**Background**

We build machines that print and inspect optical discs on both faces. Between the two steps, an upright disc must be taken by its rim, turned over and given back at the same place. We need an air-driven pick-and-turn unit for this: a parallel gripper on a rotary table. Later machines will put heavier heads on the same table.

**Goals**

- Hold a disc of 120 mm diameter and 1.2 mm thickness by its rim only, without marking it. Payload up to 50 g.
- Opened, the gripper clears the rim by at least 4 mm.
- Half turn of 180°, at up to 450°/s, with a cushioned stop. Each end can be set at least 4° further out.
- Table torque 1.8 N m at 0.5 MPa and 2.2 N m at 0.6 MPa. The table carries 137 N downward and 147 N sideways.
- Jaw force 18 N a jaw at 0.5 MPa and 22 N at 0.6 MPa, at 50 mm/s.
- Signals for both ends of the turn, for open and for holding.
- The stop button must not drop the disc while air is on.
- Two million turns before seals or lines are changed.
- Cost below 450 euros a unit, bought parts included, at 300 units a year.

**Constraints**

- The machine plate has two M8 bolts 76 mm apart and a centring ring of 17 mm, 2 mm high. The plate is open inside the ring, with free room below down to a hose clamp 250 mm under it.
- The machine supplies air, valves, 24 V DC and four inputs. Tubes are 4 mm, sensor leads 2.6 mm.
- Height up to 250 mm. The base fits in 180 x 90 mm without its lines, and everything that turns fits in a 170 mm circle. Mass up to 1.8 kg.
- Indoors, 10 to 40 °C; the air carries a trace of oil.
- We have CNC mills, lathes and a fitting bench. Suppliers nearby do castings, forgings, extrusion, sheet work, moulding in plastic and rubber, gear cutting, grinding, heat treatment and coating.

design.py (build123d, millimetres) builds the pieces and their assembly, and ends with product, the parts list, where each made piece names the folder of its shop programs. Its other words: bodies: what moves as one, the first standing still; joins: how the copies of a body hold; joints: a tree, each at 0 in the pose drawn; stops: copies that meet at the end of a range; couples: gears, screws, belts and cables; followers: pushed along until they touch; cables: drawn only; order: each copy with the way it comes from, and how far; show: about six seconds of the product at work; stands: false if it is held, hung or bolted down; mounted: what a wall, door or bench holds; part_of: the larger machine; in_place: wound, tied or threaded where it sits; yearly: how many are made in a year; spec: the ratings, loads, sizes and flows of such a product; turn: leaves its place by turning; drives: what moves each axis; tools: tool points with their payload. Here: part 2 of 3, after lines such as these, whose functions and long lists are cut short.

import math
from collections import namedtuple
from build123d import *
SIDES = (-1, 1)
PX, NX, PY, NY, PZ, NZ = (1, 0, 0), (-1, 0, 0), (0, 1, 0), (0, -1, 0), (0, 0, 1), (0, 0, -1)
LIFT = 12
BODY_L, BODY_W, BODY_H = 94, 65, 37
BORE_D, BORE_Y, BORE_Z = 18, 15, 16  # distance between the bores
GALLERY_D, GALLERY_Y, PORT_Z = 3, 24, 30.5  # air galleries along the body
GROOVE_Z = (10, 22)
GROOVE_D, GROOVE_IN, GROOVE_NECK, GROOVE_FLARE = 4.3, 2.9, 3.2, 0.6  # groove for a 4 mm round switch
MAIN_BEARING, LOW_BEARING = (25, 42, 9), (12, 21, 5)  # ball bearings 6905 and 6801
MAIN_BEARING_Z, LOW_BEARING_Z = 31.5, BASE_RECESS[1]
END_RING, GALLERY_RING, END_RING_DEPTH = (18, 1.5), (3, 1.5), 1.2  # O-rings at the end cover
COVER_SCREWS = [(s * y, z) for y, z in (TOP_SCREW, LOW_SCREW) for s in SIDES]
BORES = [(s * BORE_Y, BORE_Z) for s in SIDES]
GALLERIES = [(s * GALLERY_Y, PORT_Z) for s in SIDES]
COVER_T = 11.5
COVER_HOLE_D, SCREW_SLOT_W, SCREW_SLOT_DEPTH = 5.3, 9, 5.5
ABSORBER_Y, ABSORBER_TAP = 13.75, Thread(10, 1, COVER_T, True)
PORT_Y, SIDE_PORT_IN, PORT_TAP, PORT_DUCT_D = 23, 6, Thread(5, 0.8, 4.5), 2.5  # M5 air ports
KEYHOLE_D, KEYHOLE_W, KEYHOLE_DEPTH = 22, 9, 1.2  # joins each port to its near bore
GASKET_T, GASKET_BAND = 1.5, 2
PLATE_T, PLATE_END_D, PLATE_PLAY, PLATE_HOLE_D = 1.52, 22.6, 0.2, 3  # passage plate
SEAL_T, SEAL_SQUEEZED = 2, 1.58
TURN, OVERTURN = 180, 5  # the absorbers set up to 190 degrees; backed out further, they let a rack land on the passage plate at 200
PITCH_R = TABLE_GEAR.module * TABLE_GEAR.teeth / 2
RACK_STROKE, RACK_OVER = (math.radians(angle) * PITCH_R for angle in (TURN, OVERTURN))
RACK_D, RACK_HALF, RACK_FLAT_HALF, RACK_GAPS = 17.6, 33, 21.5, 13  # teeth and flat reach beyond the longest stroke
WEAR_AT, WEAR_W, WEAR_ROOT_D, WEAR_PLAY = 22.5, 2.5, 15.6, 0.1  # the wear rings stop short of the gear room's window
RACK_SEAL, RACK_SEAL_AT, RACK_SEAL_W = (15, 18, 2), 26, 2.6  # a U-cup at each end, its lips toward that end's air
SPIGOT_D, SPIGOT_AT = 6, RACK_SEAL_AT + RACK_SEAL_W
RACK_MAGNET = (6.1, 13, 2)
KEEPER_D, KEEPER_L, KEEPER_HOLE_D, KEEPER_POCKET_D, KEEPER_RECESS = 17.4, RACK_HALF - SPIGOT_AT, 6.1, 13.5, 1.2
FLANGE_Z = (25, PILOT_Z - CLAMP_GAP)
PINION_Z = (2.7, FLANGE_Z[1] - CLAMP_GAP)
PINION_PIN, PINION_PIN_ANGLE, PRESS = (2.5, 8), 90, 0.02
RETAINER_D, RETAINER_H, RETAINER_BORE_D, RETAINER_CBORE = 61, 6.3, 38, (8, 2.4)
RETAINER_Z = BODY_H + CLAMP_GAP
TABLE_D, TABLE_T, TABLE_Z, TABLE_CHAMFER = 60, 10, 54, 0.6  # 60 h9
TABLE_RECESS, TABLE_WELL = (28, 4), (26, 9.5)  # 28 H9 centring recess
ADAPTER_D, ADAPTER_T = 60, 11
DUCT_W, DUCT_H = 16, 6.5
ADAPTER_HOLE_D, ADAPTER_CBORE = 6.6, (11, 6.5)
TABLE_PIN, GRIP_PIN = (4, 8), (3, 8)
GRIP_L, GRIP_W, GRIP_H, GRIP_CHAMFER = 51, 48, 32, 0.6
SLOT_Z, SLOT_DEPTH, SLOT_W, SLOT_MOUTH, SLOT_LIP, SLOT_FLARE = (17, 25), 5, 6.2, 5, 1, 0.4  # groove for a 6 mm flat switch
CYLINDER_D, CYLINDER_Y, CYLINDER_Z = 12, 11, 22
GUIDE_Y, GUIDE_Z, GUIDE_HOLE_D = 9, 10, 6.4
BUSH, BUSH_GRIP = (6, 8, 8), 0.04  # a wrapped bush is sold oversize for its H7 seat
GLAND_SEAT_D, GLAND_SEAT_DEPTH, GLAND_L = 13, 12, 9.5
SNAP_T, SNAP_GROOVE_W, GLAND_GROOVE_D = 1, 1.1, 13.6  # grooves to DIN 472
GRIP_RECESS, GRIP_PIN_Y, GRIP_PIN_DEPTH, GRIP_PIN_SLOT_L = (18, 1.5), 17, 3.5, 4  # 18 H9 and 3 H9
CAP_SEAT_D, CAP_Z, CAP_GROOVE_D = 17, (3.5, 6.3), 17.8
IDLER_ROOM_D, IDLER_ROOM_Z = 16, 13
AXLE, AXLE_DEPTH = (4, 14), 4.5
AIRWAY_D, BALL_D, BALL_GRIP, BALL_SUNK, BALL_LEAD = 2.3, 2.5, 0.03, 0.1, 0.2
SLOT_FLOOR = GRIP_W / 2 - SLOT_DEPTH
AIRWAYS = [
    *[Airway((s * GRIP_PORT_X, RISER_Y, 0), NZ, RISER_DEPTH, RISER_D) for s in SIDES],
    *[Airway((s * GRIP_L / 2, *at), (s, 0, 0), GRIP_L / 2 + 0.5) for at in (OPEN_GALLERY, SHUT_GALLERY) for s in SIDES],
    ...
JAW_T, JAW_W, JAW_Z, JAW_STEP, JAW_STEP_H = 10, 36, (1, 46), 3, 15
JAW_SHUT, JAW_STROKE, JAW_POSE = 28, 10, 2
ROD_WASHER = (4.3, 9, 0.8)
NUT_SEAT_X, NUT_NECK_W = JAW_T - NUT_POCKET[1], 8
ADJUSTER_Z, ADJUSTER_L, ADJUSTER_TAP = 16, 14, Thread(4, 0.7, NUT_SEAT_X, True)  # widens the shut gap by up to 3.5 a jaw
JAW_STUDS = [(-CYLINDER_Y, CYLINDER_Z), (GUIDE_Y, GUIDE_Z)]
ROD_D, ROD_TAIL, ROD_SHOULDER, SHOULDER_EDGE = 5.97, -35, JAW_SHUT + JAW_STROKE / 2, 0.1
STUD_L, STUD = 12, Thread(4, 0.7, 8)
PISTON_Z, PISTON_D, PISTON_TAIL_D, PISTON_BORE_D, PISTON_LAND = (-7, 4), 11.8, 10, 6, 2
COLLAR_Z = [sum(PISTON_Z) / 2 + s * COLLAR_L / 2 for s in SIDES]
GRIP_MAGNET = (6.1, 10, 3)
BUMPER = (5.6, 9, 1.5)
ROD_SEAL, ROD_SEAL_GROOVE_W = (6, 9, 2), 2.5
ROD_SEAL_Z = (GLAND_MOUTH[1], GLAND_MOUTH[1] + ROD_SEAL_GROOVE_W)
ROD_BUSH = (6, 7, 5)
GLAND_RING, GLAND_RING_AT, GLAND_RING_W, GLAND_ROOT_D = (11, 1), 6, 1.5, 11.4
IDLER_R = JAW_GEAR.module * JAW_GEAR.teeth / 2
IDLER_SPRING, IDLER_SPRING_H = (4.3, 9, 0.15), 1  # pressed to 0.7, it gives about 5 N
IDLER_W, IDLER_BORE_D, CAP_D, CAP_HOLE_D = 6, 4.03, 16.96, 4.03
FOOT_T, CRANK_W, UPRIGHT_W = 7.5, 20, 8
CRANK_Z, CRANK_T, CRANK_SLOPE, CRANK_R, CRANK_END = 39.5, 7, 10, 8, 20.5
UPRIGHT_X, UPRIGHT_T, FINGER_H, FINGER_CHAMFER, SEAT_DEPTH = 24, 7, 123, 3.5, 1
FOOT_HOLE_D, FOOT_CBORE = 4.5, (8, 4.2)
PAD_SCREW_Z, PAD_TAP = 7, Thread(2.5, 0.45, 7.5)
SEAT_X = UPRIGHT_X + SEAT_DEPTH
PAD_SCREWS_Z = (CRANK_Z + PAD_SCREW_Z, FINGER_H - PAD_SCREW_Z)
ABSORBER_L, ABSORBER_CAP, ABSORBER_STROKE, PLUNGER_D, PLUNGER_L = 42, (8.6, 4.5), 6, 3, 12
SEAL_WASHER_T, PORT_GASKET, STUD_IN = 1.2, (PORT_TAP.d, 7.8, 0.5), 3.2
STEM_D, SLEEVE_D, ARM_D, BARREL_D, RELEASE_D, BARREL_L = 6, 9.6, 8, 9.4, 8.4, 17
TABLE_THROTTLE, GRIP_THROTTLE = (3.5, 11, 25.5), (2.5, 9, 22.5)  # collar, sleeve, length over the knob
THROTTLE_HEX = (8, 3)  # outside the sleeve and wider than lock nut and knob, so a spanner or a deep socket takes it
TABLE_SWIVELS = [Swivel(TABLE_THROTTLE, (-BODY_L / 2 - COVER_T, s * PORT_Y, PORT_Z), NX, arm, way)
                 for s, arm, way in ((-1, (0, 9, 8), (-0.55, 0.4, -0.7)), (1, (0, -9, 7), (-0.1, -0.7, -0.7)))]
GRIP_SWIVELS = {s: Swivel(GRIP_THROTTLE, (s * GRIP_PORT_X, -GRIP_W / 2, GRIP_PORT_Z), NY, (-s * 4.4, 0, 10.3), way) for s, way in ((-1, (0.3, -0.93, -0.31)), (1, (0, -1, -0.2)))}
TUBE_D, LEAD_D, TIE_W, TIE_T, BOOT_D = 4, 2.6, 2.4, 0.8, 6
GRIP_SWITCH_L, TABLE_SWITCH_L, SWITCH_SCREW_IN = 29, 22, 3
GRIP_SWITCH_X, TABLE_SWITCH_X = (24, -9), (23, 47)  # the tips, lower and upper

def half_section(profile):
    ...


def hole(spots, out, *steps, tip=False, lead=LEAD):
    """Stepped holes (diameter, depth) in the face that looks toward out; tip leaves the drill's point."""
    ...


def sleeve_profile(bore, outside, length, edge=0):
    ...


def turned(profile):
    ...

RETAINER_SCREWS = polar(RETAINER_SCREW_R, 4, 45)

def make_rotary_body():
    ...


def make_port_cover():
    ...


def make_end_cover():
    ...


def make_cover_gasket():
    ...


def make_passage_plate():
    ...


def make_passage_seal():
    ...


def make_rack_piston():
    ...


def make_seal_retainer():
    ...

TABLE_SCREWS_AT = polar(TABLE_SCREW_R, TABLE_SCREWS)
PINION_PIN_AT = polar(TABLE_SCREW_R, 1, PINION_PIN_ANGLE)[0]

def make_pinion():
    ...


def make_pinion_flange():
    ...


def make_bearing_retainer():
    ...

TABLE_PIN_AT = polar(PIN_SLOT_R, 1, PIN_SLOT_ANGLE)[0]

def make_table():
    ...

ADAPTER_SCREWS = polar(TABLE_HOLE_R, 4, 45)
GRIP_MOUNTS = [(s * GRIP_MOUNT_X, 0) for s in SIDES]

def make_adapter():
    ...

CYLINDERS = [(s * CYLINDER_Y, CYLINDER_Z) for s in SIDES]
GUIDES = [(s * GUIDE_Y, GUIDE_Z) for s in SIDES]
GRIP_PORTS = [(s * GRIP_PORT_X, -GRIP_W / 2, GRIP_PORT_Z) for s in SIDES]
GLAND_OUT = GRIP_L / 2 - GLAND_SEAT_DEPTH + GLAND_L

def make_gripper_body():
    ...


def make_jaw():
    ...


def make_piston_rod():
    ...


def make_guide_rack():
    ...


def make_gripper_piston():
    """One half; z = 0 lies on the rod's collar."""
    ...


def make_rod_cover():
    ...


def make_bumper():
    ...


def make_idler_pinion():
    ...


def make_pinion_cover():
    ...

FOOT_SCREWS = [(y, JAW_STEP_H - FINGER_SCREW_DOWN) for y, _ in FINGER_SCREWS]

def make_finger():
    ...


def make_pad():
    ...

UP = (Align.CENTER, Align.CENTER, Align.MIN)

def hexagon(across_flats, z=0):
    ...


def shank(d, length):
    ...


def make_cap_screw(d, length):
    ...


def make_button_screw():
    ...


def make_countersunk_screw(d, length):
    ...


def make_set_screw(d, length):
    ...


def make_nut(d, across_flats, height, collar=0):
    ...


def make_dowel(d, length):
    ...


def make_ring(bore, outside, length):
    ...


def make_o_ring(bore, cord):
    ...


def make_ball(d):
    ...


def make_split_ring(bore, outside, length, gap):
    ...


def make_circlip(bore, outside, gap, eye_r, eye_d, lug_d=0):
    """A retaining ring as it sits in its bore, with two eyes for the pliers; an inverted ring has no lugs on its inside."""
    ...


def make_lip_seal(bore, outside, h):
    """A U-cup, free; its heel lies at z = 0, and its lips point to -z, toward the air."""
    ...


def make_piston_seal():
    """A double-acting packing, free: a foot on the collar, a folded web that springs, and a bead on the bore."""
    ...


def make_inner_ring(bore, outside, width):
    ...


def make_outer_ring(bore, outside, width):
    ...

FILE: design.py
def make_wave_washer():
    bore, outside, t = IDLER_SPRING
    r, crown = outside / 2, IDLER_SPRING_H - t
    with BuildPart() as part:
        with BuildSketch(Plane.XZ):
            with BuildLine():
                for z in (0, t):
                    ThreePointArc((-r - 0.1, z), (0, z + crown), (r + 0.1, z))
                for s in SIDES:
                    Line((s * (r + 0.1), 0), (s * (r + 0.1), t))
            make_face()
        extrude(amount=outside, both=True)
        revolve(half_section(sleeve_profile(bore, outside, 2 * IDLER_SPRING_H)), Axis.Z, mode=Mode.INTERSECT)
    return part.part


def make_push_on_ring():
    r = SPIGOT_D / 2
    return turned([(r - 0.1, 0.5), (r + 1.5, 0), (2 * r, 0), (2 * r, 0.3), (r + 1.5, 0.3), (r - 0.1, 0.8)])


def make_absorber():
    """z = 0 is the nose that stops the piston; the body runs to -z."""
    r, rod, room = ABSORBER_TAP.d / 2, PLUNGER_D / 2 + 0.03, PLUNGER_L - ABSORBER_STROKE
    return turned([(rod, 0), (r - 0.8, 0), (r, -0.8), (r, 0.6 - ABSORBER_L), (r - 0.6, -ABSORBER_L), (0, -ABSORBER_L),
                   (0, -PLUNGER_L - 3), (3.05, -PLUNGER_L - 3), (3.05, -room), (rod, -room)])


def make_absorber_rod():
    r = PLUNGER_D / 2
    return turned([(0, 0), (r - 0.2, 0), (r, -0.2), (r, -PLUNGER_L), (3, -PLUNGER_L), (3, -PLUNGER_L - 2.5), (0, -PLUNGER_L - 2.5)])


def make_absorber_cap():
    r, length = ABSORBER_CAP[0] / 2, ABSORBER_CAP[1]
    return turned([(0, 0), (r, 0), (r, 1.5 - length), (r - 0.3, 1.3 - length), (r, 1.1 - length), (r, 0.4 - length), (r - 0.4, -length), (1, -length), (1, 1 - length), (0, 1 - length)])


def port_stud(r):
    """The M5 stud of a fitting, from its seat on the gasket; z = 0 is the port's face."""
    return [(r, PORT_GASKET[2]), (PORT_TAP.d / 2, PORT_GASKET[2]), *shank(PORT_TAP.d, STUD_IN)[1:]]


def make_port_plug():
    with BuildPart() as part:
        revolve(half_section([(0, 2.9), (3.2, 2.9), (4, 2.2), *port_stud(4)]), Axis.Z)
        with Locations((0, 0, 1.6)):
            Box(9, 1, 2, align=UP, mode=Mode.SUBTRACT)
    return part.part


def make_throttle(collar, sleeve, length):
    """The stem of a speed controller: M5 stud, collar, air way, hexagon, knurled lock nut and needle knob."""
    top, middle, r, seat = collar + sleeve, collar + sleeve / 2, STEM_D / 2, PORT_GASKET[1] / 2
    with BuildPart() as part:
        revolve(half_section([(0, length), (2.2, length), (2.5, length - 0.3), (2.5, length - 4), (1.3, length - 4), (1.3, length - 4.8), (3.2, length - 4.8), (3.5, length - 5.2),
                              (3.5, length - 7.2), (3.2, length - 7.6), (2.4, length - 7.6), (2.4, top), (r, top), (r, middle + 1.5), (r - 1, middle + 1.5),
                              (r - 1, middle - 1.5), (r, middle - 1.5), (r, collar), (seat, collar), *port_stud(seat)]), Axis.Z)
        extrude(hexagon(THROTTLE_HEX[0], top), THROTTLE_HEX[1])
        for radius, z, height, count in ((2.5, length - 4, 4, 12), (3.5, length - 7.6, 2.8, 16)):
            with BuildSketch(Plane.XY.offset(z)):
                with PolarLocations(radius, count, 180 / count):
                    RegularPolygon(0.25, 4)
            extrude(amount=height, mode=Mode.SUBTRACT)
        hole([(0, 0, -STUD_IN)], NZ, (2, STUD_IN + middle + 1), lead=0)
        with Locations((0, 0, middle)):
            Cylinder(0.9, STEM_D, rotation=(90, 0, 0), mode=Mode.SUBTRACT)
    return part.part


def fitting_profile(start):
    """A push-in fitting for 4 mm tube, along z."""
    r, ring, tube = BARREL_D / 2, RELEASE_D / 2, TUBE_D / 2
    return [(1, start), (r, start), (r, BARREL_L - 2.2), (ring - 1, BARREL_L - 2.2), (ring - 1, BARREL_L - 1.4), (ring, BARREL_L - 1.4), (ring, BARREL_L - 0.3),
            (ring - 0.3, BARREL_L), (tube, BARREL_L), (tube, 6), (1, 6)]


def hub_of(swivel):
    collar, sleeve, _ = swivel.throttle
    return Vector(swivel.port) + Vector(swivel.out) * (collar + sleeve / 2)


def swivel_axis(swivel):
    """Where a fitting's dome lies, and the way that it points."""
    return hub_of(swivel) + Vector(swivel.arm), Vector(swivel.way).normalized()


def make_swivel(swivel):
    """The resin body of a speed controller: a sleeve on the stem, an arm, and the push-in fitting."""
    (dome, way), hub, sleeve, arm = swivel_axis(swivel), hub_of(swivel), swivel.throttle[1], Vector(swivel.arm)
    with BuildPart() as part:
        with Locations(Plane(dome, z_dir=way, x_dir=way.cross(arm))):
            add(turned([(0, 0), *fitting_profile(0)[1:], (1, 0.5), (0, 0.5)]))
            Sphere(BARREL_D / 2 - 0.05, rotation=(0, 0, 180))
        with Locations(Plane(hub, z_dir=arm)):
            Cylinder(ARM_D / 2, arm.length, align=UP)
        with Locations(Plane(hub, z_dir=swivel.out)):
            Cylinder(SLEEVE_D / 2, sleeve)
            Cylinder(STEM_D / 2, sleeve, mode=Mode.SUBTRACT)
        hole([dome + way * 7], way, (2, 8.2), lead=0)
        hole([hub], -arm, (1.8, arm.length), lead=0)
    return part.part


def make_gripper_switch():
    """x from its tip, z up from the groove's floor."""
    wide, nose, lip = SLOT_W / 2 - 0.15, SLOT_MOUTH / 2 - 0.1, SLOT_DEPTH - SLOT_LIP + 0.1
    flank = [(wide - 0.4, 0.3), (wide, 0.7), (wide, lip - wide + nose), (nose, lip), (nose, SLOT_DEPTH - 0.1)]
    with BuildPart() as part:
        with BuildSketch(Plane.YZ):
            Polygon(*flank, *[(-u, v) for u, v in flank[::-1]], align=None)
        extrude(amount=GRIP_SWITCH_L)
        hole([(SWITCH_SCREW_IN, 0, SLOT_DEPTH)], PZ, (2.5, SLOT_DEPTH), lead=0)
    return part.part


def make_table_switch():
    """x from its tip, z out from the groove's middle."""
    with BuildPart() as part:
        with BuildSketch(Plane.YZ):
            Circle(GROOVE_D / 2 - 0.02)
            Rectangle(GROOVE_NECK - 0.2, GROOVE_IN - 0.2, align=(Align.CENTER, Align.MIN))
        extrude(amount=TABLE_SWITCH_L)
        hole([(SWITCH_SCREW_IN, 0, GROOVE_IN)], PZ, (2.5, 2 * GROOVE_IN), lead=0)
    return part.part


def make_tie(*held, head=90):
    """A cable tie drawn round circles (x, y, diameter); its head stands on the first, at that angle."""
    x, y, d = held[0]
    with BuildPart() as part:
        with BuildSketch():
            add(tie_loop(held, TIE_T))
            with Locations(Location((x, y), head)), Locations((d / 2 + 0.2, 0)):
                Rectangle(3.8, 4.2, align=(Align.MIN, Align.CENTER))
            add(tie_loop(held, 0), mode=Mode.SUBTRACT)
        extrude(amount=TIE_W / 2, both=True)
        with Locations(Location((x, y), head)), Locations((d / 2 + TIE_T, 0)):
            Box(3.2, 4.2, 4.2, align=(Align.MIN, Align.CENTER, Align.CENTER))
    return part.part


def tie_loop(held, grown):
    with BuildSketch() as sketch:
        for x, y, d in held:
            with Locations((x, y)):
                Circle(d / 2 + grown)
        if len(held) > 1:
            (x0, y0, d0), (x1, y1, d1) = held
            way, lean = math.atan2(y1 - y0, x1 - x0), math.acos((d0 - d1) / 2 / math.hypot(x1 - x0, y1 - y0))
            rim = lambda x, y, d, s: (x + (d / 2 + grown) * math.cos(way + s * lean), y + (d / 2 + grown) * math.sin(way + s * lean))
            Polygon(rim(*held[0], -1), rim(*held[1], -1), rim(*held[1], 1), rim(*held[0], 1), align=None)
    return sketch.sketch


def make_lead_plug():
    with BuildPart() as part:
        revolve(half_section([(0, 0), (BOOT_D / 2, 0), (BOOT_D / 2, 3), (3.5, 5), (3.5, 16), (4, 16.5), (4, 24), (3, 24), (3, 19), (0, 19)]), Axis.Z)
        with Locations((2.6, 0, 19)):  # key
            Box(1.2, 1.2, 4.5, align=UP)
    return part.part


# ======== Places
def at(point, z_dir, x_dir=None):
    return Plane(point, x_dir=x_dir, z_dir=z_dir).location


BASE = Pos(0, 0, LIFT)
GRIP = BASE * Pos(0, 0, TABLE_Z + ADAPTER_T)
END_X, COVER_X = BODY_L / 2, BODY_L / 2 + COVER_T
STOP_X = -RACK_HALF - RACK_STROKE / 2 - RACK_OVER
RACKS = [BASE * at((s * RACK_STROKE / 2, s * BORE_Y, BORE_Z), PX, (0, -s, 0)) for s in SIDES]  # front, rear
PORT_PLUGS = [BASE * at((SIDE_PORT_IN - COVER_X, s * BODY_W / 2, PORT_Z), (0, s, 0), (-1, 0, 3)) for s in SIDES]
TABLE_THROTTLES = [BASE * at(swivel.port, NX, PY) for swivel in TABLE_SWIVELS]
GRIP_THROTTLES = [GRIP * at(port, NY, PZ) for port in GRIP_PORTS]
ABSORBERS = [BASE * at((STOP_X, s * ABSORBER_Y, BORE_Z), PX) for s in SIDES]
TABLE_SWITCHES = [BASE * at((x, BODY_W / 2 - GROOVE_IN, z), PY, NX) for x, z in zip(TABLE_SWITCH_X, GROOVE_Z)]
GRIP_SWITCHES = [GRIP * at((x, -SLOT_FLOOR, z), NY, way) for x, z, way in zip(GRIP_SWITCH_X, SLOT_Z, (NX, PX))]
HANDS = [GRIP, GRIP * Rot(0, 0, 180)]  # right, left
ROD_X = JAW_POSE - JAW_STROKE / 2
JAWS = [hand * Pos(JAW_SHUT + JAW_POSE, 0, 0) for hand in HANDS]
FINGERS = [jaw * Pos(JAW_T - JAW_STEP, 0, JAW_Z[1] - JAW_STEP_H) for jaw in JAWS]
PISTONS = [hand * at((ROD_X, *JAW_STUDS[0]), PX) for hand in HANDS]
GUIDE_RACKS = [hand * at((ROD_X, *JAW_STUDS[1]), PX, NY) for hand in HANDS]
GLANDS = [GRIP * at((s * (GLAND_OUT - GLAND_L), *p), (s, 0, 0), NZ) for p in CYLINDERS for s in SIDES]
NUT_SEATS = [jaw * at((NUT_SEAT_X, *p), PX) for jaw in JAWS for p in JAW_STUDS]
TIE_ALONG, TIE_SPAN = 6.5, (BARREL_D + LEAD_D) / 2
FITTING_TIES = [Plane(dome + way * TIE_ALONG, x_dir=Vector(PZ).cross(way) * s, z_dir=way * s) for s in SIDES for dome, way in [swivel_axis(GRIP_SWIVELS[s])]]


# ======== Tubes and leads: points over the table's base, each with its direction if that is fixed
def route(body, *points):
    spots = [Vector(p[0] if len(p) == 2 else p) for p in points]
    through = []
    for k, (point, spot) in enumerate(zip(points, spots)):
        way = Vector(point[1]) if len(point) == 2 else sum(((b - a).normalized() for a, b in zip(spots[max(k - 1, 0):k + 1], spots[max(k, 1):k + 2])), Vector())
        through.append([body, [round(v, 2) for v in spot + Vector(0, 0, LIFT)], [round(v, 3) for v in way.normalized()]])
    return through


def on_fitting(side, along, out=0):
    dome, way = swivel_axis(GRIP_SWIVELS[side])
    return dome + way * along + Vector(PZ).cross(way).normalized() * out * side + Vector(0, 0, TABLE_Z + ADAPTER_T), way


DUCT_Z, TUBE_X, LEAD_X, BEND_R = TABLE_Z + DUCT_H / 2, 2.1, 5.5, 12.5
TUBE_IN_AXIS, LEAD_IN_AXIS = 1.45, 2.15
BENCH_TUBE, BENCH_LEAD, UNDER_BODY = TUBE_D / 2 - LIFT, LEAD_D / 2 - LIFT, -5.8
OUTWARD, TO_PLUG = (-0.83, -0.56, 0), Vector(-0.7, 0.7, 0).normalized()
PLUG_AT = Vector(-127, -9.5, 4 - LIFT)
LEAD_Z = [TABLE_Z + ADAPTER_T + z for z in SLOT_Z]
LEAD_Y = -SLOT_FLOOR - SLOT_DEPTH / 2


def through_axis(x, in_axis, radius):
    """From the adapter's channel down the hollow axis. The bundle lies straight with the table at mid-turn, so at either stop it is wound by a quarter turn only."""
    below = Vector(in_axis).rotate(Axis.Z, TURN / 2)
    return (route("table", ((x, -ADAPTER_D / 2, DUCT_Z), PY), ((x, in_axis[1] - radius, DUCT_Z), PY), ((*in_axis, DUCT_Z - radius), NZ))
            + route("base", ((below.X, below.Y, PINION_Z[0]), NZ)))


def tube(side, loop_x, *tail):
    in_axis = (side * TUBE_IN_AXIS, -side * TUBE_IN_AXIS)
    return (route("table", on_fitting(side, 6), on_fitting(side, BARREL_L), ((loop_x, -55.4, 67.1), NZ), ((side * TUBE_X, -43, 54.8), PY))
            + through_axis(side * TUBE_X, in_axis, BEND_R) + route("base", *tail))


def gripper_lead(side, head, tail):
    in_axis = (side * LEAD_IN_AXIS, side * LEAD_IN_AXIS)
    return route("table", *head, ((side * LEAD_X, -40, 57.5), PY)) + through_axis(side * LEAD_X, in_axis, 10) + route("base", *tail)


MARKERS = [((-76, -21, BENCH_LEAD + 0.7), (-0.87, 0.5, 0)), ((-89, -21.2, BENCH_LEAD + 0.7), (-0.93, 0.37, 0))]
LOOP_TIE, CORNER_TIES, BENCH_TIE = ((0, -40, 55.2), (0, 1, 0.2)), [((-65.5, 43, 24), (-1, 0.15, 0)), ((-85, 29, 14), (0.15, -0.6, -0.8))], ((-37, -25, -6.5), OUTWARD)
TUBES = [tube(-1, -1.2, ((-12, -8.2, BENCH_TUBE), OUTWARD), ((-35.9, -26.7, BENCH_TUBE), OUTWARD), (-44, -35, BENCH_TUBE), (-45, -43, BENCH_TUBE), (-39, -49, BENCH_TUBE)),
         tube(1, 5.5, ((-11, -3.2, BENCH_TUBE), OUTWARD), ((-38.1, -23.3, BENCH_TUBE), OUTWARD), (-47.5, -32.5, BENCH_TUBE), (-49.5, -43, BENCH_TUBE), (-46, -52, BENCH_TUBE))]
GRIP_LEADS = [
    gripper_lead(-1, [((GRIP_SWITCH_X[0] - GRIP_SWITCH_L, LEAD_Y, LEAD_Z[0]), NX), ((-13, -30, 83), NY), on_fitting(-1, TIE_ALONG, TIE_SPAN), ((-6, -50, 68), NZ)],
                 [((-5.5, -7, UNDER_BODY), OUTWARD), (-38, -24, UNDER_BODY), (-51, -32, -8), (-65, -32, BENCH_LEAD), MARKERS[1], (-111, -14, BENCH_LEAD), (PLUG_AT - Vector(1, 1, 0), (-0.9, 0.4, 0))]),
    gripper_lead(1, [((GRIP_SWITCH_X[1] + GRIP_SWITCH_L, LEAD_Y, LEAD_Z[1]), PX), ((27.5, -25.5, 84), (0, -0.6, -0.8)), ((20.5, -30, 81.5), (-0.9, -0.4, 0.1)),
                     on_fitting(1, TIE_ALONG, TIE_SPAN), ((9.5, -48, 68), (-0.3, 0, -1))],
                 [((-9.5, -2.5, UNDER_BODY), OUTWARD), (-40, -21, UNDER_BODY), (-52, -28, -8), (-62, -28, BENCH_LEAD), MARKERS[0], (-97, -6, BENCH_LEAD), (-109, 0, BENCH_LEAD), (-118, -4.5, BENCH_LEAD),
                  (PLUG_AT + Vector(1, 1, 0), (-1, 0, 0))]),
]
TABLE_LEADS = [route("base", ((x - TABLE_SWITCH_L, BODY_W / 2 - GROOVE_IN, z), NX), ((x - TABLE_SWITCH_L - 24, 38, z), (-1, 0.2, 0.05)),
                     ((-65.5, 43, 24 + s * 1.35), CORNER_TIES[0][1]), (-79, 42, 22 + s * 1.35), ((-85 + s * 1.35, 29, 14), CORNER_TIES[1][1]), (-78 + s, 21 + s, -1), (-62, 8 + 2 * s, -3),
                     (-44 + s * 1.5, -12, -2.6), (-38 + s * 1.5, -27, -2.6), *tail)
               for x, z, s, tail in zip(TABLE_SWITCH_X, GROOVE_Z, SIDES, ([(-37.5, -40, -4), (-36, -51, -8), (-44, -55, BENCH_LEAD)],
                                                                         [(-34, -40, -6), (-32.4, -53, BENCH_LEAD), (-35, -62, BENCH_LEAD), (-41, -68.5, BENCH_LEAD)]))]

if __name__ == "__main__":
    rack_piston, seal_retainer, jaw, finger, pad = make_rack_piston(), make_seal_retainer(), make_jaw(), make_finger(), make_pad()
    piston_rod, guide_rack, gripper_piston, rod_cover, bumper = make_piston_rod(), make_guide_rack(), make_gripper_piston(), make_rod_cover(), make_bumper()
    cover_gasket, port_plug, lock_nut, thin_nut = make_cover_gasket(), make_port_plug(), make_nut(10, 16, 8.4), make_nut(4, 7, 2.2)
    cover_screw, table_screw, adapter_screw, gripper_screw = make_cap_screw(5, 16), make_cap_screw(4, 12), make_cap_screw(6, 12), make_cap_screw(4, 40)
    finger_screw, pad_screw, button_screw, rod_nut = make_cap_screw(4, 10), make_countersunk_screw(PAD_TAP.d, 12), make_button_screw(), make_nut(4, 7, 3.2, 1.8)
    table_throttle, gripper_throttle, switch_screw = make_throttle(*TABLE_THROTTLE), make_throttle(*GRIP_THROTTLE), make_set_screw(2.5, 4)
    wear_ring, rod_washer = make_split_ring(WEAR_ROOT_D, BORE_D - 0.06, WEAR_W - WEAR_PLAY, 1), make_ring(*ROD_WASHER)
    assembly = Compound(children=[
        BASE * make_rotary_body(),  # Rotary body-1
        BASE * Pos(-END_X, 0, 0) * make_port_cover(),  # Port cover-1
        BASE * Pos(END_X, 0, 0) * make_end_cover(),  # End cover-1
        *[BASE * at((s * (COVER_X - SCREW_SLOT_DEPTH), *p), (s, 0, 0)) * cover_screw for s in SIDES for p in COVER_SCREWS],  # Cover screw
        *[BASE * at((-END_X - KEYHOLE_DEPTH / 2 - s * GASKET_T / 2, 0, 0), (s, 0, 0), (0, s, 0)) * cover_gasket for s in SIDES],  # Cover gasket
        BASE * at((END_X, 0, 0), PX, PY) * make_passage_plate(),  # Passage plate-1
        BASE * at((END_X + PLATE_T - (SEAL_T - SEAL_SQUEEZED) / 2, 0, 0), PX, PY) * make_passage_seal(),  # Passage seal-1
        *[BASE * at((END_X - END_RING_DEPTH / 2, *p), PX) * make_o_ring(*END_RING) for p in BORES],  # Bore gasket
        *[BASE * at((END_X - END_RING_DEPTH / 2, *p), PX) * make_o_ring(*GALLERY_RING) for p in GALLERIES],  # Gallery gasket
        *[place * rack_piston for place in RACKS],  # Rack piston
        *[place * Pos(0, 0, s * (WEAR_AT + WEAR_W / 2) - (WEAR_W - WEAR_PLAY) / 2) * Rot(0, 0, 90) * wear_ring for place in RACKS for s in SIDES],  # Wear ring
        *[place * at((0, 0, s * RACK_SEAL_AT), (0, 0, -s)) * make_lip_seal(*RACK_SEAL) for place in RACKS for s in SIDES],  # Rack piston seal
        *[place * Pos(0, 0, SPIGOT_AT) * make_ring(*RACK_MAGNET) for place in RACKS],  # Rack magnet
        *[place * Pos(0, 0, SPIGOT_AT) * seal_retainer for place in RACKS],  # Seal retainer
        *[place * Pos(0, 0, RACK_HALF - KEEPER_RECESS) * make_push_on_ring() for place in RACKS],  # Push-on ring
        BASE * Pos(0, 0, LOW_BEARING_Z) * make_outer_ring(*LOW_BEARING),  # Lower bearing outer-1
        BASE * Pos(0, 0, LOW_BEARING_Z) * make_inner_ring(*LOW_BEARING),  # Lower bearing inner-1
        BASE * Pos(0, 0, MAIN_BEARING_Z) * make_outer_ring(*MAIN_BEARING),  # Main bearing outer-1
        BASE * Pos(0, 0, MAIN_BEARING_Z) * make_inner_ring(*MAIN_BEARING),  # Main bearing inner-1
        BASE * make_pinion(),  # Pinion-1
        BASE * make_pinion_flange(),  # Pinion flange-1
        BASE * Pos(*PINION_PIN_AT, FLANGE_Z[1] - PINION_PIN[1] / 2) * make_dowel(*PINION_PIN),  # Pinion dowel-1
        BASE * Pos(0, 0, RETAINER_Z) * make_bearing_retainer(),  # Bearing retainer-1
        *[BASE * Pos(*p, RETAINER_Z + RETAINER_H - RETAINER_CBORE[1]) * button_screw for p in RETAINER_SCREWS],  # Retainer screw
        BASE * make_table(),  # Table-1
        *[BASE * Pos(*p, TABLE_Z - TABLE_WELL[1]) * table_screw for p in TABLE_SCREWS_AT],  # Table screw
        *[place * make_absorber() for place in ABSORBERS],  # Absorber
        *[place * Pos(0, 0, -ABSORBER_L) * make_absorber_cap() for place in ABSORBERS],  # Absorber cap
        *[place * Pos(0, 0, out) * make_absorber_rod() for place, out in zip(ABSORBERS, (RACK_OVER, ABSORBER_STROKE))],  # Absorber rod
        *[BASE * at((-COVER_X, s * ABSORBER_Y, BORE_Z), NX) * make_ring(ABSORBER_TAP.d, 16, SEAL_WASHER_T) for s in SIDES],  # Seal washer
        *[BASE * at((-COVER_X - SEAL_WASHER_T, s * ABSORBER_Y, BORE_Z), NX, PY) * lock_nut for s in SIDES],  # Absorber nut
        *[place * make_ring(*PORT_GASKET) for place in PORT_PLUGS + TABLE_THROTTLES + GRIP_THROTTLES],  # Port gasket
        *[place * port_plug for place in PORT_PLUGS],  # Port plug
        *[place * table_throttle for place in TABLE_THROTTLES],  # Table throttle
        BASE * make_swivel(TABLE_SWIVELS[0]),  # Front swivel-1
        BASE * make_swivel(TABLE_SWIVELS[1]),  # Rear swivel-1
        *[place * make_table_switch() for place in TABLE_SWITCHES],  # Table switch
        BASE * Pos(0, 0, TABLE_Z) * make_adapter(),  # Adapter-1
        BASE * Pos(*TABLE_PIN_AT, TABLE_Z - TABLE_PIN[1] / 2) * make_dowel(*TABLE_PIN),  # Table dowel-1
        GRIP * Pos(0, GRIP_PIN_Y, GRIP_PIN_DEPTH - 0.5 - GRIP_PIN[1]) * make_dowel(*GRIP_PIN),  # Gripper dowel-1
        *[GRIP * Pos(*p, -ADAPTER_CBORE[1]) * adapter_screw for p in ADAPTER_SCREWS],  # Adapter screw
        GRIP * make_gripper_body(),  # Gripper body-1
        *[GRIP * Pos(*p, GRIP_H) * gripper_screw for p in GRIP_MOUNTS],  # Gripper screw
        *[GRIP * at(airway.mouth, airway.out) * Pos(0, 0, -BALL_D / 2 - BALL_SUNK) * make_ball(BALL_D) for airway in AIRWAYS],  # Plug ball
        *[GRIP * at((s * GRIP_L / 2, *p), (-s, 0, 0)) * make_ring(BUSH[0], BUSH[1] + BUSH_GRIP, BUSH[2]) for p in GUIDES for s in SIDES],  # Rack bush
        *[place * rod_cover for place in GLANDS],  # Rod cover
        *[place * Pos(0, 0, GLAND_RING_AT) * make_o_ring(*GLAND_RING) for place in GLANDS],  # Rod cover seal
        *[place * Pos(0, 0, ROD_SEAL_Z[1]) * make_lip_seal(*ROD_SEAL) for place in GLANDS],  # Rod seal
        *[place * Pos(0, 0, GLAND_L - ROD_BUSH[2]) * make_ring(ROD_BUSH[0], ROD_BUSH[1] + BUSH_GRIP, ROD_BUSH[2]) for place in GLANDS],  # Rod bush
        *[place * Pos(0, 0, GLAND_L) * Rot(0, 0, 180) * make_circlip(10, GLAND_GROOVE_D, 2.4, 5.9, 1) for place in GLANDS],  # Rod cover ring
        *[place * piston_rod for place in PISTONS],  # Piston rod
        *[place * at((0, 0, z), (0, 0, s)) * gripper_piston for place in PISTONS for z, s in zip(COLLAR_Z, SIDES)],  # Gripper piston
        *[place * Pos(0, 0, sum(COLLAR_Z) / 2) * make_piston_seal() for place in PISTONS],  # Piston seal
        *[place * Pos(0, 0, PISTON_Z[1]) * make_ring(*GRIP_MAGNET) for place in PISTONS],  # Piston magnet
        *[place * Pos(0, 0, z) * bumper for place in PISTONS for z in (PISTON_Z[0] - BUMPER[2], PISTON_Z[1] + GRIP_MAGNET[2])],  # Bumper
        *[place * guide_rack for place in GUIDE_RACKS],  # Guide rack
        GRIP * Pos(0, 0, IDLER_ROOM_Z + AXLE_DEPTH - AXLE[1]) * make_dowel(*AXLE),  # Idler axle-1
        GRIP * Pos(0, 0, IDLER_ROOM_Z - IDLER_W) * Rot(0, 0, 90 - math.degrees(ROD_X / IDLER_R)) * make_idler_pinion(),  # Idler pinion-1
        GRIP * Pos(0, 0, (CAP_Z[1] + IDLER_ROOM_Z - IDLER_W - IDLER_SPRING_H) / 2) * make_wave_washer(),  # Wave washer-1
        GRIP * Pos(0, 0, CAP_Z[0]) * make_pinion_cover(),  # Pinion cover-1
        GRIP * Pos(0, 0, CAP_Z[0] - SNAP_T) * make_circlip(13.8, CAP_GROOVE_D, 3.5, 6.7, 1.7, 3.9),  # Pinion cover ring-1
        *[place * jaw for place in JAWS],  # Jaw
        *[place * Pos(0, 0, -NUT_SEAT_X) * rod_washer for place in NUT_SEATS],  # Shoulder washer
        *[place * rod_washer for place in NUT_SEATS],  # Rod washer
        *[place * Pos(0, 0, ROD_WASHER[2]) * rod_nut for place in NUT_SEATS],  # Rod nut
        *[place * at((GRIP_L / 2 - JAW_SHUT + ADJUSTER_L, 0, ADJUSTER_Z), PX) * make_set_screw(4, ADJUSTER_L) for place in JAWS],  # Adjuster
        *[place * at((NUT_SEAT_X, 0, ADJUSTER_Z), PX) * thin_nut for place in JAWS],  # Adjuster nut
        *[place * finger for place in FINGERS],  # Finger
        *[place * at((FOOT_T - FOOT_CBORE[1], *p), PX) * finger_screw for place in FINGERS for p in FOOT_SCREWS],  # Finger screw
        *[place * seat * pad for place in FINGERS for seat in (Pos(SEAT_X, 0, CRANK_Z), Pos(SEAT_X, 0, FINGER_H) * Rot(180, 0, 0))],  # Pad
        *[place * at((UPRIGHT_X + UPRIGHT_T, 0, z), PX) * pad_screw for place in FINGERS for z in PAD_SCREWS_Z],  # Pad screw
        *[place * gripper_throttle for place in GRIP_THROTTLES],  # Gripper throttle
        GRIP * make_swivel(GRIP_SWIVELS[-1]),  # Opening swivel-1
        GRIP * make_swivel(GRIP_SWIVELS[1]),  # Shutting swivel-1
        *[place * make_gripper_switch() for place in GRIP_SWITCHES],  # Gripper switch

        *[place * Pos(SWITCH_SCREW_IN, 0, z) * switch_screw for places, z in ((TABLE_SWITCHES, 2.05), (GRIP_SWITCHES, 4)) for place in places],  # Switch screw
        GRIP * FITTING_TIES[0].location * make_tie((TIE_SPAN, 0, LEAD_D), (0, 0, BARREL_D), head=0),  # Left tie-1
        GRIP * FITTING_TIES[1].location * make_tie((0, 0, BARREL_D), (TIE_SPAN, 0, LEAD_D), head=80),  # Right tie-1
        *[BASE * at(*place) * Rot(0, 0, turn) * make_tie((0, 0, 2 * LEAD_D + 0.2)) for place, turn in zip(CORNER_TIES, (0, 180))],  # Lead tie
        BASE * at(*LOOP_TIE, PX) * make_tie((-LEAD_X + 1, 0, TUBE_D + 0.6), (TUBE_X, 0, TUBE_D + 0.6), head=215),  # Loop tie-1
        BASE * at(*BENCH_TIE, NZ) * make_tie((0, 0, 2 * TUBE_D + 1), head=90),  # Bench tie-1
        *[BASE * at(*place) * Pos(0, 0, -9) * make_ring(LEAD_D + 0.2, 4, 18) for place in MARKERS],  # Marker sleeve
        BASE * at(PLUG_AT, TO_PLUG) * make_lead_plug(),  # Lead plug-1
        BASE * at(PLUG_AT, TO_PLUG, PZ) * Pos(0, 0, 1.5) * make_tie((0, 0, BOOT_D), head=-60),  # Plug tie-1
    ])


# ======== The product
def copies(piece, *numbers):
    return [f"{piece}-{n}" for n in numbers]


def all_of(piece, count):
    return copies(piece, *range(1, count + 1))


def made(folder, material, finish, **more):
    return {"folder": folder, "material": material, "finish": finish, **more}


def bought(name, material, finish, grams, **more):
    return {"bought": name, "material": material, "finish": finish, "grams": grams, **more}


def thread(male, d, pitch, start, end):
    return {"male": male, "d": d, "pitch": pitch, "from": start, "to": end}


def put(names, way, travel):
    return {"put": [names] if isinstance(names, str) else names, "from": list(way), "travel": travel}


def rack_parts(n):
    return [f"Rack piston-{n}", *copies("Wear ring", 2 * n - 1, 2 * n), *copies("Rack piston seal", 2 * n - 1, 2 * n), f"Rack magnet-{n}", f"Seal retainer-{n}", f"Push-on ring-{n}"]


def jaw_parts(n):
    return [*[f"{piece}-{n}" for piece in ("Jaw", "Piston rod", "Piston seal", "Piston magnet", "Guide rack", "Adjuster", "Adjuster nut", "Finger")],
            *[name for piece in ("Gripper piston", "Bumper", "Shoulder washer", "Rod washer", "Rod nut", "Finger screw", "Pad", "Pad screw") for name in copies(piece, 2 * n - 1, 2 * n)]]


def fit_rack(n, way_in, way_to_seat):
    """A rack goes in spigot first, with its rear seal only; the other seal and its retainer follow from the far end, so that no seal passes the gear room's window."""
    a, b = 2 * n - 1, 2 * n
    return [{"group": f"rack {n}", "steps": [{"put": [f"Rack piston-{n}"]}, put(f"Wear ring-{a}", NX, 14), put(f"Wear ring-{b}", PX, 14), put(f"Rack piston seal-{a}", NX, 10)]},
            put(f"@rack {n}", NX, way_in),
            *[put(name, PX, way_to_seat) for name in (f"Rack piston seal-{b}", f"Rack magnet-{n}", f"Seal retainer-{n}", f"Push-on ring-{n}")]]


def dress_piston(n, stud, tail):
    a, b = 2 * n - 1, 2 * n
    return {"group": f"piston {n}", "steps": [
        {"put": [f"Piston rod-{n}"]}, put(f"Gripper piston-{b}", stud, 48), put(f"Piston seal-{n}", tail, 38), put(f"Gripper piston-{a}", tail, 36),
        put(f"Piston magnet-{n}", stud, 44), put(f"Bumper-{a}", tail, 30), put(f"Bumper-{b}", stud, 40)]}


def dress_rod_cover(n):
    outward, inward = (PX, NX) if n % 2 == 0 else (NX, PX)
    return {"group": f"rod cover {n}", "steps": [
        {"put": [f"Rod cover-{n}"]}, put(f"Rod bush-{n}", outward, 8), put(f"Rod cover seal-{n}", outward, 6), put(f"Rod seal-{n}", inward, 6)]}


def dress_finger(n, inward, outward):
    return {"group": f"finger {n}", "steps": [{"put": [f"Finger-{n}"]}, put(copies("Pad", 2 * n - 1, 2 * n), inward, 25), put(copies("Pad screw", 2 * n - 1, 2 * n), outward, 15)]}


ALLOY, PROFILE, ANODISED, COVER_PAINT, RESIN = "aluminium 6061-T6", "aluminium 6063-T6", "aluminium", "#85756d paint", "#d8d2bc plastic"
ABSORBER, TABLE_CONTROLLER, GRIP_CONTROLLER = "shock absorber M10x1, 6 mm stroke, 3.9 J", "swivel speed controller M5 for 4 mm tube", "compact swivel speed controller M5 for 4 mm tube"
M5_STUD = [thread(True, PORT_TAP.d, PORT_TAP.pitch, [0, 0, 0], [0, 0, -STUD_IN])]
GRIP_Z = LIFT + TABLE_Z + ADAPTER_T
DISC_Z = GRIP_Z + JAW_Z[1] - JAW_STEP_H + (CRANK_Z + FINGER_H) / 2
MM_A_DEGREE = math.radians(1)

product = {
    "name": "Pneumatic parallel gripper on a rotary table",
    "yearly": 300,
    "pieces": {
        "Rotary body": made("rotary_body", PROFILE, ANODISED),
        "Port cover": made("port_cover", ALLOY, COVER_PAINT, threads=[thread(False, ABSORBER_TAP.d, ABSORBER_TAP.pitch, [-COVER_T, s * ABSORBER_Y, BORE_Z], [0, s * ABSORBER_Y, BORE_Z]) for s in SIDES]),
        "End cover": made("end_cover", ALLOY, COVER_PAINT),
        "Cover gasket": made("cover_gasket", "rubber NBR", "black rubber"),
        "Passage plate": made("passage_plate", "aluminium 5052-H32", "aluminium"),
        "Passage seal": made("passage_seal", "rubber NBR", "black rubber"),
        "Rack piston": made("rack_piston", "stainless steel 303", "stainless steel"),
        "Seal retainer": made("seal_retainer", ALLOY, "aluminium"),
        "Pinion": made("pinion", "alloy steel 42CrMo4", "steel"),
        "Pinion flange": made("pinion_flange", "alloy steel 42CrMo4", "steel"),
        "Bearing retainer": made("bearing_retainer", ALLOY, ANODISED),
        "Table": made("table", ALLOY, ANODISED),
        "Adapter": made("adapter", ALLOY, ANODISED),
        "Gripper body": made("gripper_body", PROFILE, ANODISED),
        "Jaw": made("jaw", ALLOY, ANODISED, threads=[thread(False, ADJUSTER_TAP.d, ADJUSTER_TAP.pitch, [0, 0, ADJUSTER_Z], [NUT_SEAT_X, 0, ADJUSTER_Z])]),
        "Piston rod": made("piston_rod", "stainless steel 303", "stainless steel", threads=[thread(True, STUD.d, STUD.pitch, [0, 0, ROD_SHOULDER + STUD_L - STUD.depth], [0, 0, ROD_SHOULDER + STUD_L])]),
        "Guide rack": made("guide_rack", "stainless steel 303", "stainless steel", threads=[thread(True, STUD.d, STUD.pitch, [0, 0, ROD_SHOULDER + STUD_L - STUD.depth], [0, 0, ROD_SHOULDER + STUD_L])]),
        "Gripper piston": made("gripper_piston", "brass C360", "brass"),
        "Rod cover": made("rod_cover", ALLOY, ANODISED),
        "Bumper": made("bumper", "rubber NBR", "black rubber"),
        "Idler pinion": made("idler_pinion", "steel C45", "steel"),
        "Pinion cover": made("pinion_cover", "free-cutting steel 11SMnPb30", "nickel"),
        "Finger": made("finger", ALLOY, ANODISED),
        "Pad": made("pad", "acetal (POM)", "#f1ecd9 plastic"),
        "Cover screw": {"bought": "ISO4762 M5x16", "finish": "nickel"},
        "Table screw": {"bought": "ISO4762 M4x12", "finish": "nickel"},
        "Retainer screw": {"bought": "ISO7380 M4x10", "finish": "nickel"},
        "Adapter screw": {"bought": "ISO4762 M6x12", "finish": "nickel"},
        "Gripper screw": {"bought": "ISO4762 M4x40", "finish": "nickel"},
        "Finger screw": {"bought": "ISO4762 M4x10", "finish": "nickel"},
        "Pad screw": {"bought": "ISO10642 M2.5x12", "finish": "nickel"},
        "Adjuster": {"bought": "ISO4026 M4x14", "finish": "blackened steel"},
        "Adjuster nut": {"bought": "ISO4035 M4", "finish": "blackened steel"},
        "Switch screw": {"bought": "ISO4026 M2.5x4", "finish": "blackened steel"},
        "Absorber nut": {"bought": "ISO4032 M10x1"},  # with this fine pitch it is sold as ISO 8673
        "Rod nut": {"bought": "ISO10511 M4"},  # tightened to 1.5 N m, with the jaws shut
        "Rod washer": {"bought": "ISO7089 M4"},
        "Shoulder washer": {"bought": "ISO7089 M4"},  # class 300 HV
        "Wave washer": bought("light curved spring washer 4.3 x 9 x 0.15, 1 high", "stainless spring steel 301", "stainless steel", 0.06, flexible=True),
        "Pinion dowel": {"bought": "ISO2338 2.5x8"},
        "Table dowel": {"bought": "ISO2338 4x8"},
        "Gripper dowel": {"bought": "ISO2338 3x8"},
        "Idler axle": {"bought": "ISO2338 4x14"},
        "Plug ball": {"bought": "BALL 2.5"},
        "Bore gasket": {"bought": "ORING 18x1.5"},
        "Gallery gasket": {"bought": "ORING 3x1.5"},
        "Rack piston seal": bought("low-friction pneumatic piston lip seal 15 x 18 x 2, U-cup, NBR", "rubber NBR", "black rubber", 0.13),
        "Piston seal": bought("low-friction pneumatic piston packing 12 x 8.5 x 1.4, double-acting, NBR", "rubber NBR", "black rubber", 0.09),
        "Rod cover seal": {"bought": "ORING 11x1"},
        "Rod seal": bought("low-friction pneumatic rod lip seal 6 x 9 x 2, U-cup, NBR", "rubber NBR", "black rubber", 0.07),
        "Lower bearing outer": {"bought": "BEARING 6801"},
        "Lower bearing inner": {"bought": "BEARING 6801"},
        "Main bearing outer": bought("ball bearing 6905, 25 x 42 x 9", "bearing steel 100Cr6", "steel", 28),
        "Main bearing inner": bought("ball bearing 6905, 25 x 42 x 9", "bearing steel 100Cr6", "steel", 14),
        "Wear ring": bought("split piston guide ring 18 x 15.6 x 2.4", "acetal (POM)", "white plastic", 0.3, flexible=True),
        "Rack magnet": bought("rare-earth ring magnet 13 x 6 x 2, sintered NdFeB N42, axial", "neodymium", "nickel", 1.6),  # 7 mT at the table's sensors, which switch at 3
        "Piston magnet": bought("rare-earth ring magnet 10 x 6 x 3, bonded NdFeB, axial", "neodymium", "dark grey", 0.85),  # 6 mT at the gripper's sensors
        "Push-on ring": bought("push-on retaining ring for a 6 mm shaft", "stainless spring steel 301", "stainless steel", 0.2, flexible=True),
        "Rod cover ring": bought("inverted retaining ring (R type, no inner lugs) for a 13 mm bore, 1 thick", "spring steel", "blackened steel", 0.5, flexible=True),
        "Pinion cover ring": bought("retaining ring DIN 472 17 x 1", "spring steel", "blackened steel", 0.8, flexible=True),
        "Rack bush": bought("wrapped plain bush 6 x 8 x 8, steel-backed acetal", "acetal (POM)", "bronze", 1.1),
        "Rod bush": bought("plain bush 6 x 7 x 5, self-lubricating acetal", "acetal (POM)", "#d8c27a plastic", 0.08),
        "Absorber": bought(ABSORBER, "steel", "blackened steel", 21, threads=[thread(True, ABSORBER_TAP.d, ABSORBER_TAP.pitch, [0, 0, 0], [0, 0, -ABSORBER_L])]),
        "Absorber cap": bought(ABSORBER, "steel", "chrome", 2),
        "Absorber rod": bought(ABSORBER, "stainless steel 304", "chrome", 1),
        "Seal washer": bought("thread seal washer for an M10x1 adjusting screw, steel with an NBR lip that fills the thread", "steel", "blackened steel", 1),
        "Port gasket": bought("bonded seal washer M5, steel with NBR lip", "stainless steel 304", "stainless steel", 0.1),
        "Port plug": bought("slotted port plug M5", "brass C360", "nickel", 1.6, threads=M5_STUD),
        "Table throttle": bought(TABLE_CONTROLLER, "brass C360", "nickel", 5.5, threads=M5_STUD),
        "Front swivel": bought(TABLE_CONTROLLER, "PBT-GF30", RESIN, 2.5),
        "Rear swivel": bought(TABLE_CONTROLLER, "PBT-GF30", RESIN, 2.5),
        "Gripper throttle": bought(GRIP_CONTROLLER, "brass C360", "nickel", 5, threads=M5_STUD),
        "Opening swivel": bought(GRIP_CONTROLLER, "PBT-GF30", RESIN, 2.5),
        "Shutting swivel": bought(GRIP_CONTROLLER, "PBT-GF30", RESIN, 2.5),
        "Table switch": bought("solid-state cylinder sensor, 4 mm round, 3-wire NPN 24 V 40 mA", "PBT-GF30", "light grey plastic", 1,
                               threads=[thread(False, 2.5, 0.45, [SWITCH_SCREW_IN, 0, -1.7], [SWITCH_SCREW_IN, 0, 2.7])]),
        "Gripper switch": bought("solid-state cylinder sensor, 6 mm flat, 3-wire NPN 24 V 40 mA", "PBT-GF30", "black plastic", 1.5,
                                 threads=[thread(False, 2.5, 0.45, [SWITCH_SCREW_IN, 0, 0.3], [SWITCH_SCREW_IN, 0, SLOT_DEPTH - 0.1])]),
        **{name: bought("cable tie 2.4 mm", "PA6", "black plastic", 0.2, flexible=True) for name in ("Left tie", "Right tie", "Lead tie", "Loop tie", "Bench tie")},
        "Plug tie": bought("cable tie 2.4 mm", "PA6", "white plastic", 0.2, flexible=True),
        "Marker sleeve": bought("cable marker sleeve 4 x 18", "PVC", "white plastic", 0.2),
        "Lead plug": bought("keyed M8 sensor plug, rewireable, with screw terminals, 4 pins, 24 V", "PA6", "black plastic", 4),
    },
    "bodies": {
        "base": ["Rotary body-1"],
        "table": ["Table-1", "Pinion-1", "Pinion flange-1", "Pinion dowel-1", "Lower bearing inner-1", "Main bearing inner-1", *all_of("Table screw", 6), "Adapter-1", "Table dowel-1",
                  "Gripper dowel-1", *all_of("Adapter screw", 4), "Gripper body-1", *all_of("Gripper screw", 2), *all_of("Plug ball", len(AIRWAYS)),
                  *[name for piece in ("Rack bush", "Rod cover", "Rod bush", "Rod cover seal", "Rod seal", "Rod cover ring") for name in all_of(piece, 4)],
                  "Idler axle-1", "Wave washer-1", "Pinion cover-1", "Pinion cover ring-1", *copies("Port gasket", 5, 6), *all_of("Gripper throttle", 2), "Opening swivel-1", "Shutting swivel-1",
                  *all_of("Gripper switch", 2), *copies("Switch screw", 3, 4), "Left tie-1", "Right tie-1", "Loop tie-1"],
        "front rack": rack_parts(1),
        "rear rack": rack_parts(2),
        "front plunger": ["Absorber rod-1"],
        "rear plunger": ["Absorber rod-2"],
        "right jaw": jaw_parts(1),
        "left jaw": jaw_parts(2),
        "idler": ["Idler pinion-1"],
    },
    # Not listed: thread lock on the socket screws in metal, sealant on the plug balls, and grease on bores, seals and teeth
    "joins": [
        ["Lower bearing outer-1", "Rotary body-1", "press"], ["Pinion flange-1", "Pinion-1", "press"], ["Main bearing inner-1", "Pinion flange-1", "press"],
        ["Pinion dowel-1", "Pinion flange-1", "press"], ["Table dowel-1", "Adapter-1", "press"], ["Gripper dowel-1", "Adapter-1", "press"],
        *[[name, "Gripper body-1", "press"] for name in ("Idler axle-1", *all_of("Plug ball", len(AIRWAYS)), *all_of("Rack bush", 4))],
        *[[name, "Gripper body-1", "snap"] for name in ("Pinion cover ring-1", *all_of("Rod cover ring", 4))],
        *[[f"Wear ring-{n}", f"Rack piston-{(n + 1) // 2}", "snap"] for n in (1, 2, 3, 4)],
        *[[f"{piece}-{n}", f"Piston rod-{(n + 1) // 2}", "press"] for piece in ("Gripper piston", "Bumper") for n in (1, 2, 3, 4)],
        *[[f"Rod bush-{n}", f"Rod cover-{n}", "press"] for n in (1, 2, 3, 4)],
        *[join for n in (1, 2) for join in ([f"Push-on ring-{n}", f"Rack piston-{n}", "press"], [f"Piston magnet-{n}", f"Gripper piston-{2 * n}", "glue"])],
        ["Left tie-1", "Opening swivel-1", "tie"], ["Right tie-1", "Shutting swivel-1", "tie"], ["Plug tie-1", "Lead plug-1", "tie"],
    ],
    "joints": [
        {"name": "turn", "type": "hinge", "on": "base", "moves": "table", "at": [0, 0, LIFT + MAIN_BEARING_Z], "axis": PZ, "range": [-OVERTURN, TURN + OVERTURN]},
        {"name": "front rack", "type": "slide", "on": "base", "moves": "front rack", "at": [0, -BORE_Y, LIFT + BORE_Z], "axis": PX, "range": [-RACK_OVER, RACK_STROKE + RACK_OVER]},
        {"name": "rear rack", "type": "slide", "on": "base", "moves": "rear rack", "at": [0, BORE_Y, LIFT + BORE_Z], "axis": PX, "range": [-RACK_STROKE - RACK_OVER, RACK_OVER]},
        {"name": "front plunger", "type": "slide", "on": "base", "moves": "front plunger", "at": [STOP_X, -ABSORBER_Y, LIFT + BORE_Z], "axis": PX, "range": [-RACK_OVER, ABSORBER_STROKE - RACK_OVER]},
        {"name": "rear plunger", "type": "slide", "on": "base", "moves": "rear plunger", "at": [STOP_X, ABSORBER_Y, LIFT + BORE_Z], "axis": PX, "range": [-ABSORBER_STROKE, 0]},
        {"name": "grip", "type": "slide", "on": "table", "moves": "right jaw", "at": [0, -CYLINDER_Y, GRIP_Z + CYLINDER_Z], "axis": PX, "range": [-JAW_POSE, JAW_STROKE - JAW_POSE]},
        {"name": "idler", "type": "hinge", "on": "table", "moves": "idler", "at": [0, 0, GRIP_Z + GUIDE_Z], "axis": NZ},
        {"name": "left jaw", "type": "slide", "on": "table", "moves": "left jaw", "at": [0, CYLINDER_Y, GRIP_Z + CYLINDER_Z], "axis": NX, "range": [-JAW_POSE, JAW_STROKE - JAW_POSE]},
    ],
    "couples": [
        {"follows": "front rack", "drive": "turn", "ratio": PITCH_R * MM_A_DEGREE, "between": ["Rack piston-1", "Pinion-1"]},
        {"follows": "rear rack", "drive": "turn", "ratio": -PITCH_R * MM_A_DEGREE, "between": ["Rack piston-2", "Pinion-1"]},
        {"follows": "idler", "drive": "grip", "ratio": 1 / (IDLER_R * MM_A_DEGREE), "between": ["Idler pinion-1", "Guide rack-1"]},
        {"follows": "left jaw", "drive": "idler", "ratio": IDLER_R * MM_A_DEGREE, "between": ["Guide rack-2", "Idler pinion-1"]},
    ],
    "followers": [{"joint": f"{side} plunger", "between": [f"Absorber rod-{n}", f"Rack piston-{n}"], "toward": 1} for n, side in ((1, "front"), (2, "rear"))],
    "stops": [
        {"joint": "turn", "at": -OVERTURN, "between": ["Rack piston-1", "Absorber-1"]},
        {"joint": "turn", "at": TURN + OVERTURN, "between": ["Rack piston-2", "Absorber-2"]},
        {"joint": "grip", "at": -JAW_POSE, "between": ["Adjuster-1", "Gripper body-1"]},
        {"joint": "grip", "at": JAW_STROKE - JAW_POSE, "between": ["Bumper-2", "Rod cover-2"]},
    ],
    # Two 18 mm pistons on an 8 mm radius give 2.0 N m at 0.5 MPa; a 12 mm piston on a 6 mm rod gives 42 N a jaw.
    # Rated and peak are these less friction, at 0.5 and 0.6 MPa; out at the pads, the guides' friction leaves about 20 N of the 33.
    # Each axis has two pistons, of which one is named
    "drives": [
        {"joint": "turn", "by": ["Rotary body-1", "Rack piston-1"], "rated": 1.8, "peak": 2.2, "speed": 450, "brake": False},
        {"joint": "grip", "by": ["Gripper body-1", "Gripper piston-1"], "rated": 33, "peak": 41, "speed": 50, "brake": False},
    ],
    "tools": [{"on": "Gripper body-1", "at": [0, 0, DISC_Z], "payload_kg": 0.05}],
    # Air, 0.2 to 0.6 MPa through the host's soft-start valve: its 5/3 pressure-centre valve plugs into the two speed controllers on the port cover, and its
    # detented 5/2 valve feeds the gripper's two 4 mm tubes, which rise through the hollow axis.
    # The host's stop button cuts both valves' coils. The gripper keeps its hold; the table's valve centres, and equal pressure on both sides takes its torque away.
    # Both sides are thus full before every start, also after the air was off, and the exhaust throttles govern the first stroke like any other.
    # 24 V DC, 4 x 10 mA from the host: each of the four sensors has a three-core lead (24 V, 0 V, NPN signal) to one of the host's inputs.
    # The gripper's two (open, holding) pass the hollow axis to the plug; the table's two (0 and 180 degrees) leave the rear grooves.
    # Soft polyurethane tubes and flexing-grade leads lie loose in channel and axis. On the machine they hang straight down through its plate to a clamp 250 mm
    # under the base, so the 95 degrees each way spread over 300 mm, 320 degrees a metre; only on the bench do they bend aside under the body.
    "cables": [*[{"d": TUBE_D, "finish": "black plastic", "through": way} for way in TUBES],
               *[{"d": LEAD_D, "finish": "#b3a995 plastic", "through": way} for way in GRIP_LEADS + TABLE_LEADS]],
    # Adapter and gripper go on bare. Once the sensors are in, a draw wire pulls tubes and leads through the channel's open front and down the axis, with the table
    # at mid-turn; the plug is wired last, and a sensor is changed the same way with nothing unscrewed but its terminals. The lines have no step of their own
    "order": [
        {"put": ["Rotary body-1"]},
        put(["Lower bearing outer-1", "Lower bearing inner-1"], PZ, 40),
        *fit_rack(1, 75, 38), *fit_rack(2, 100, 12),
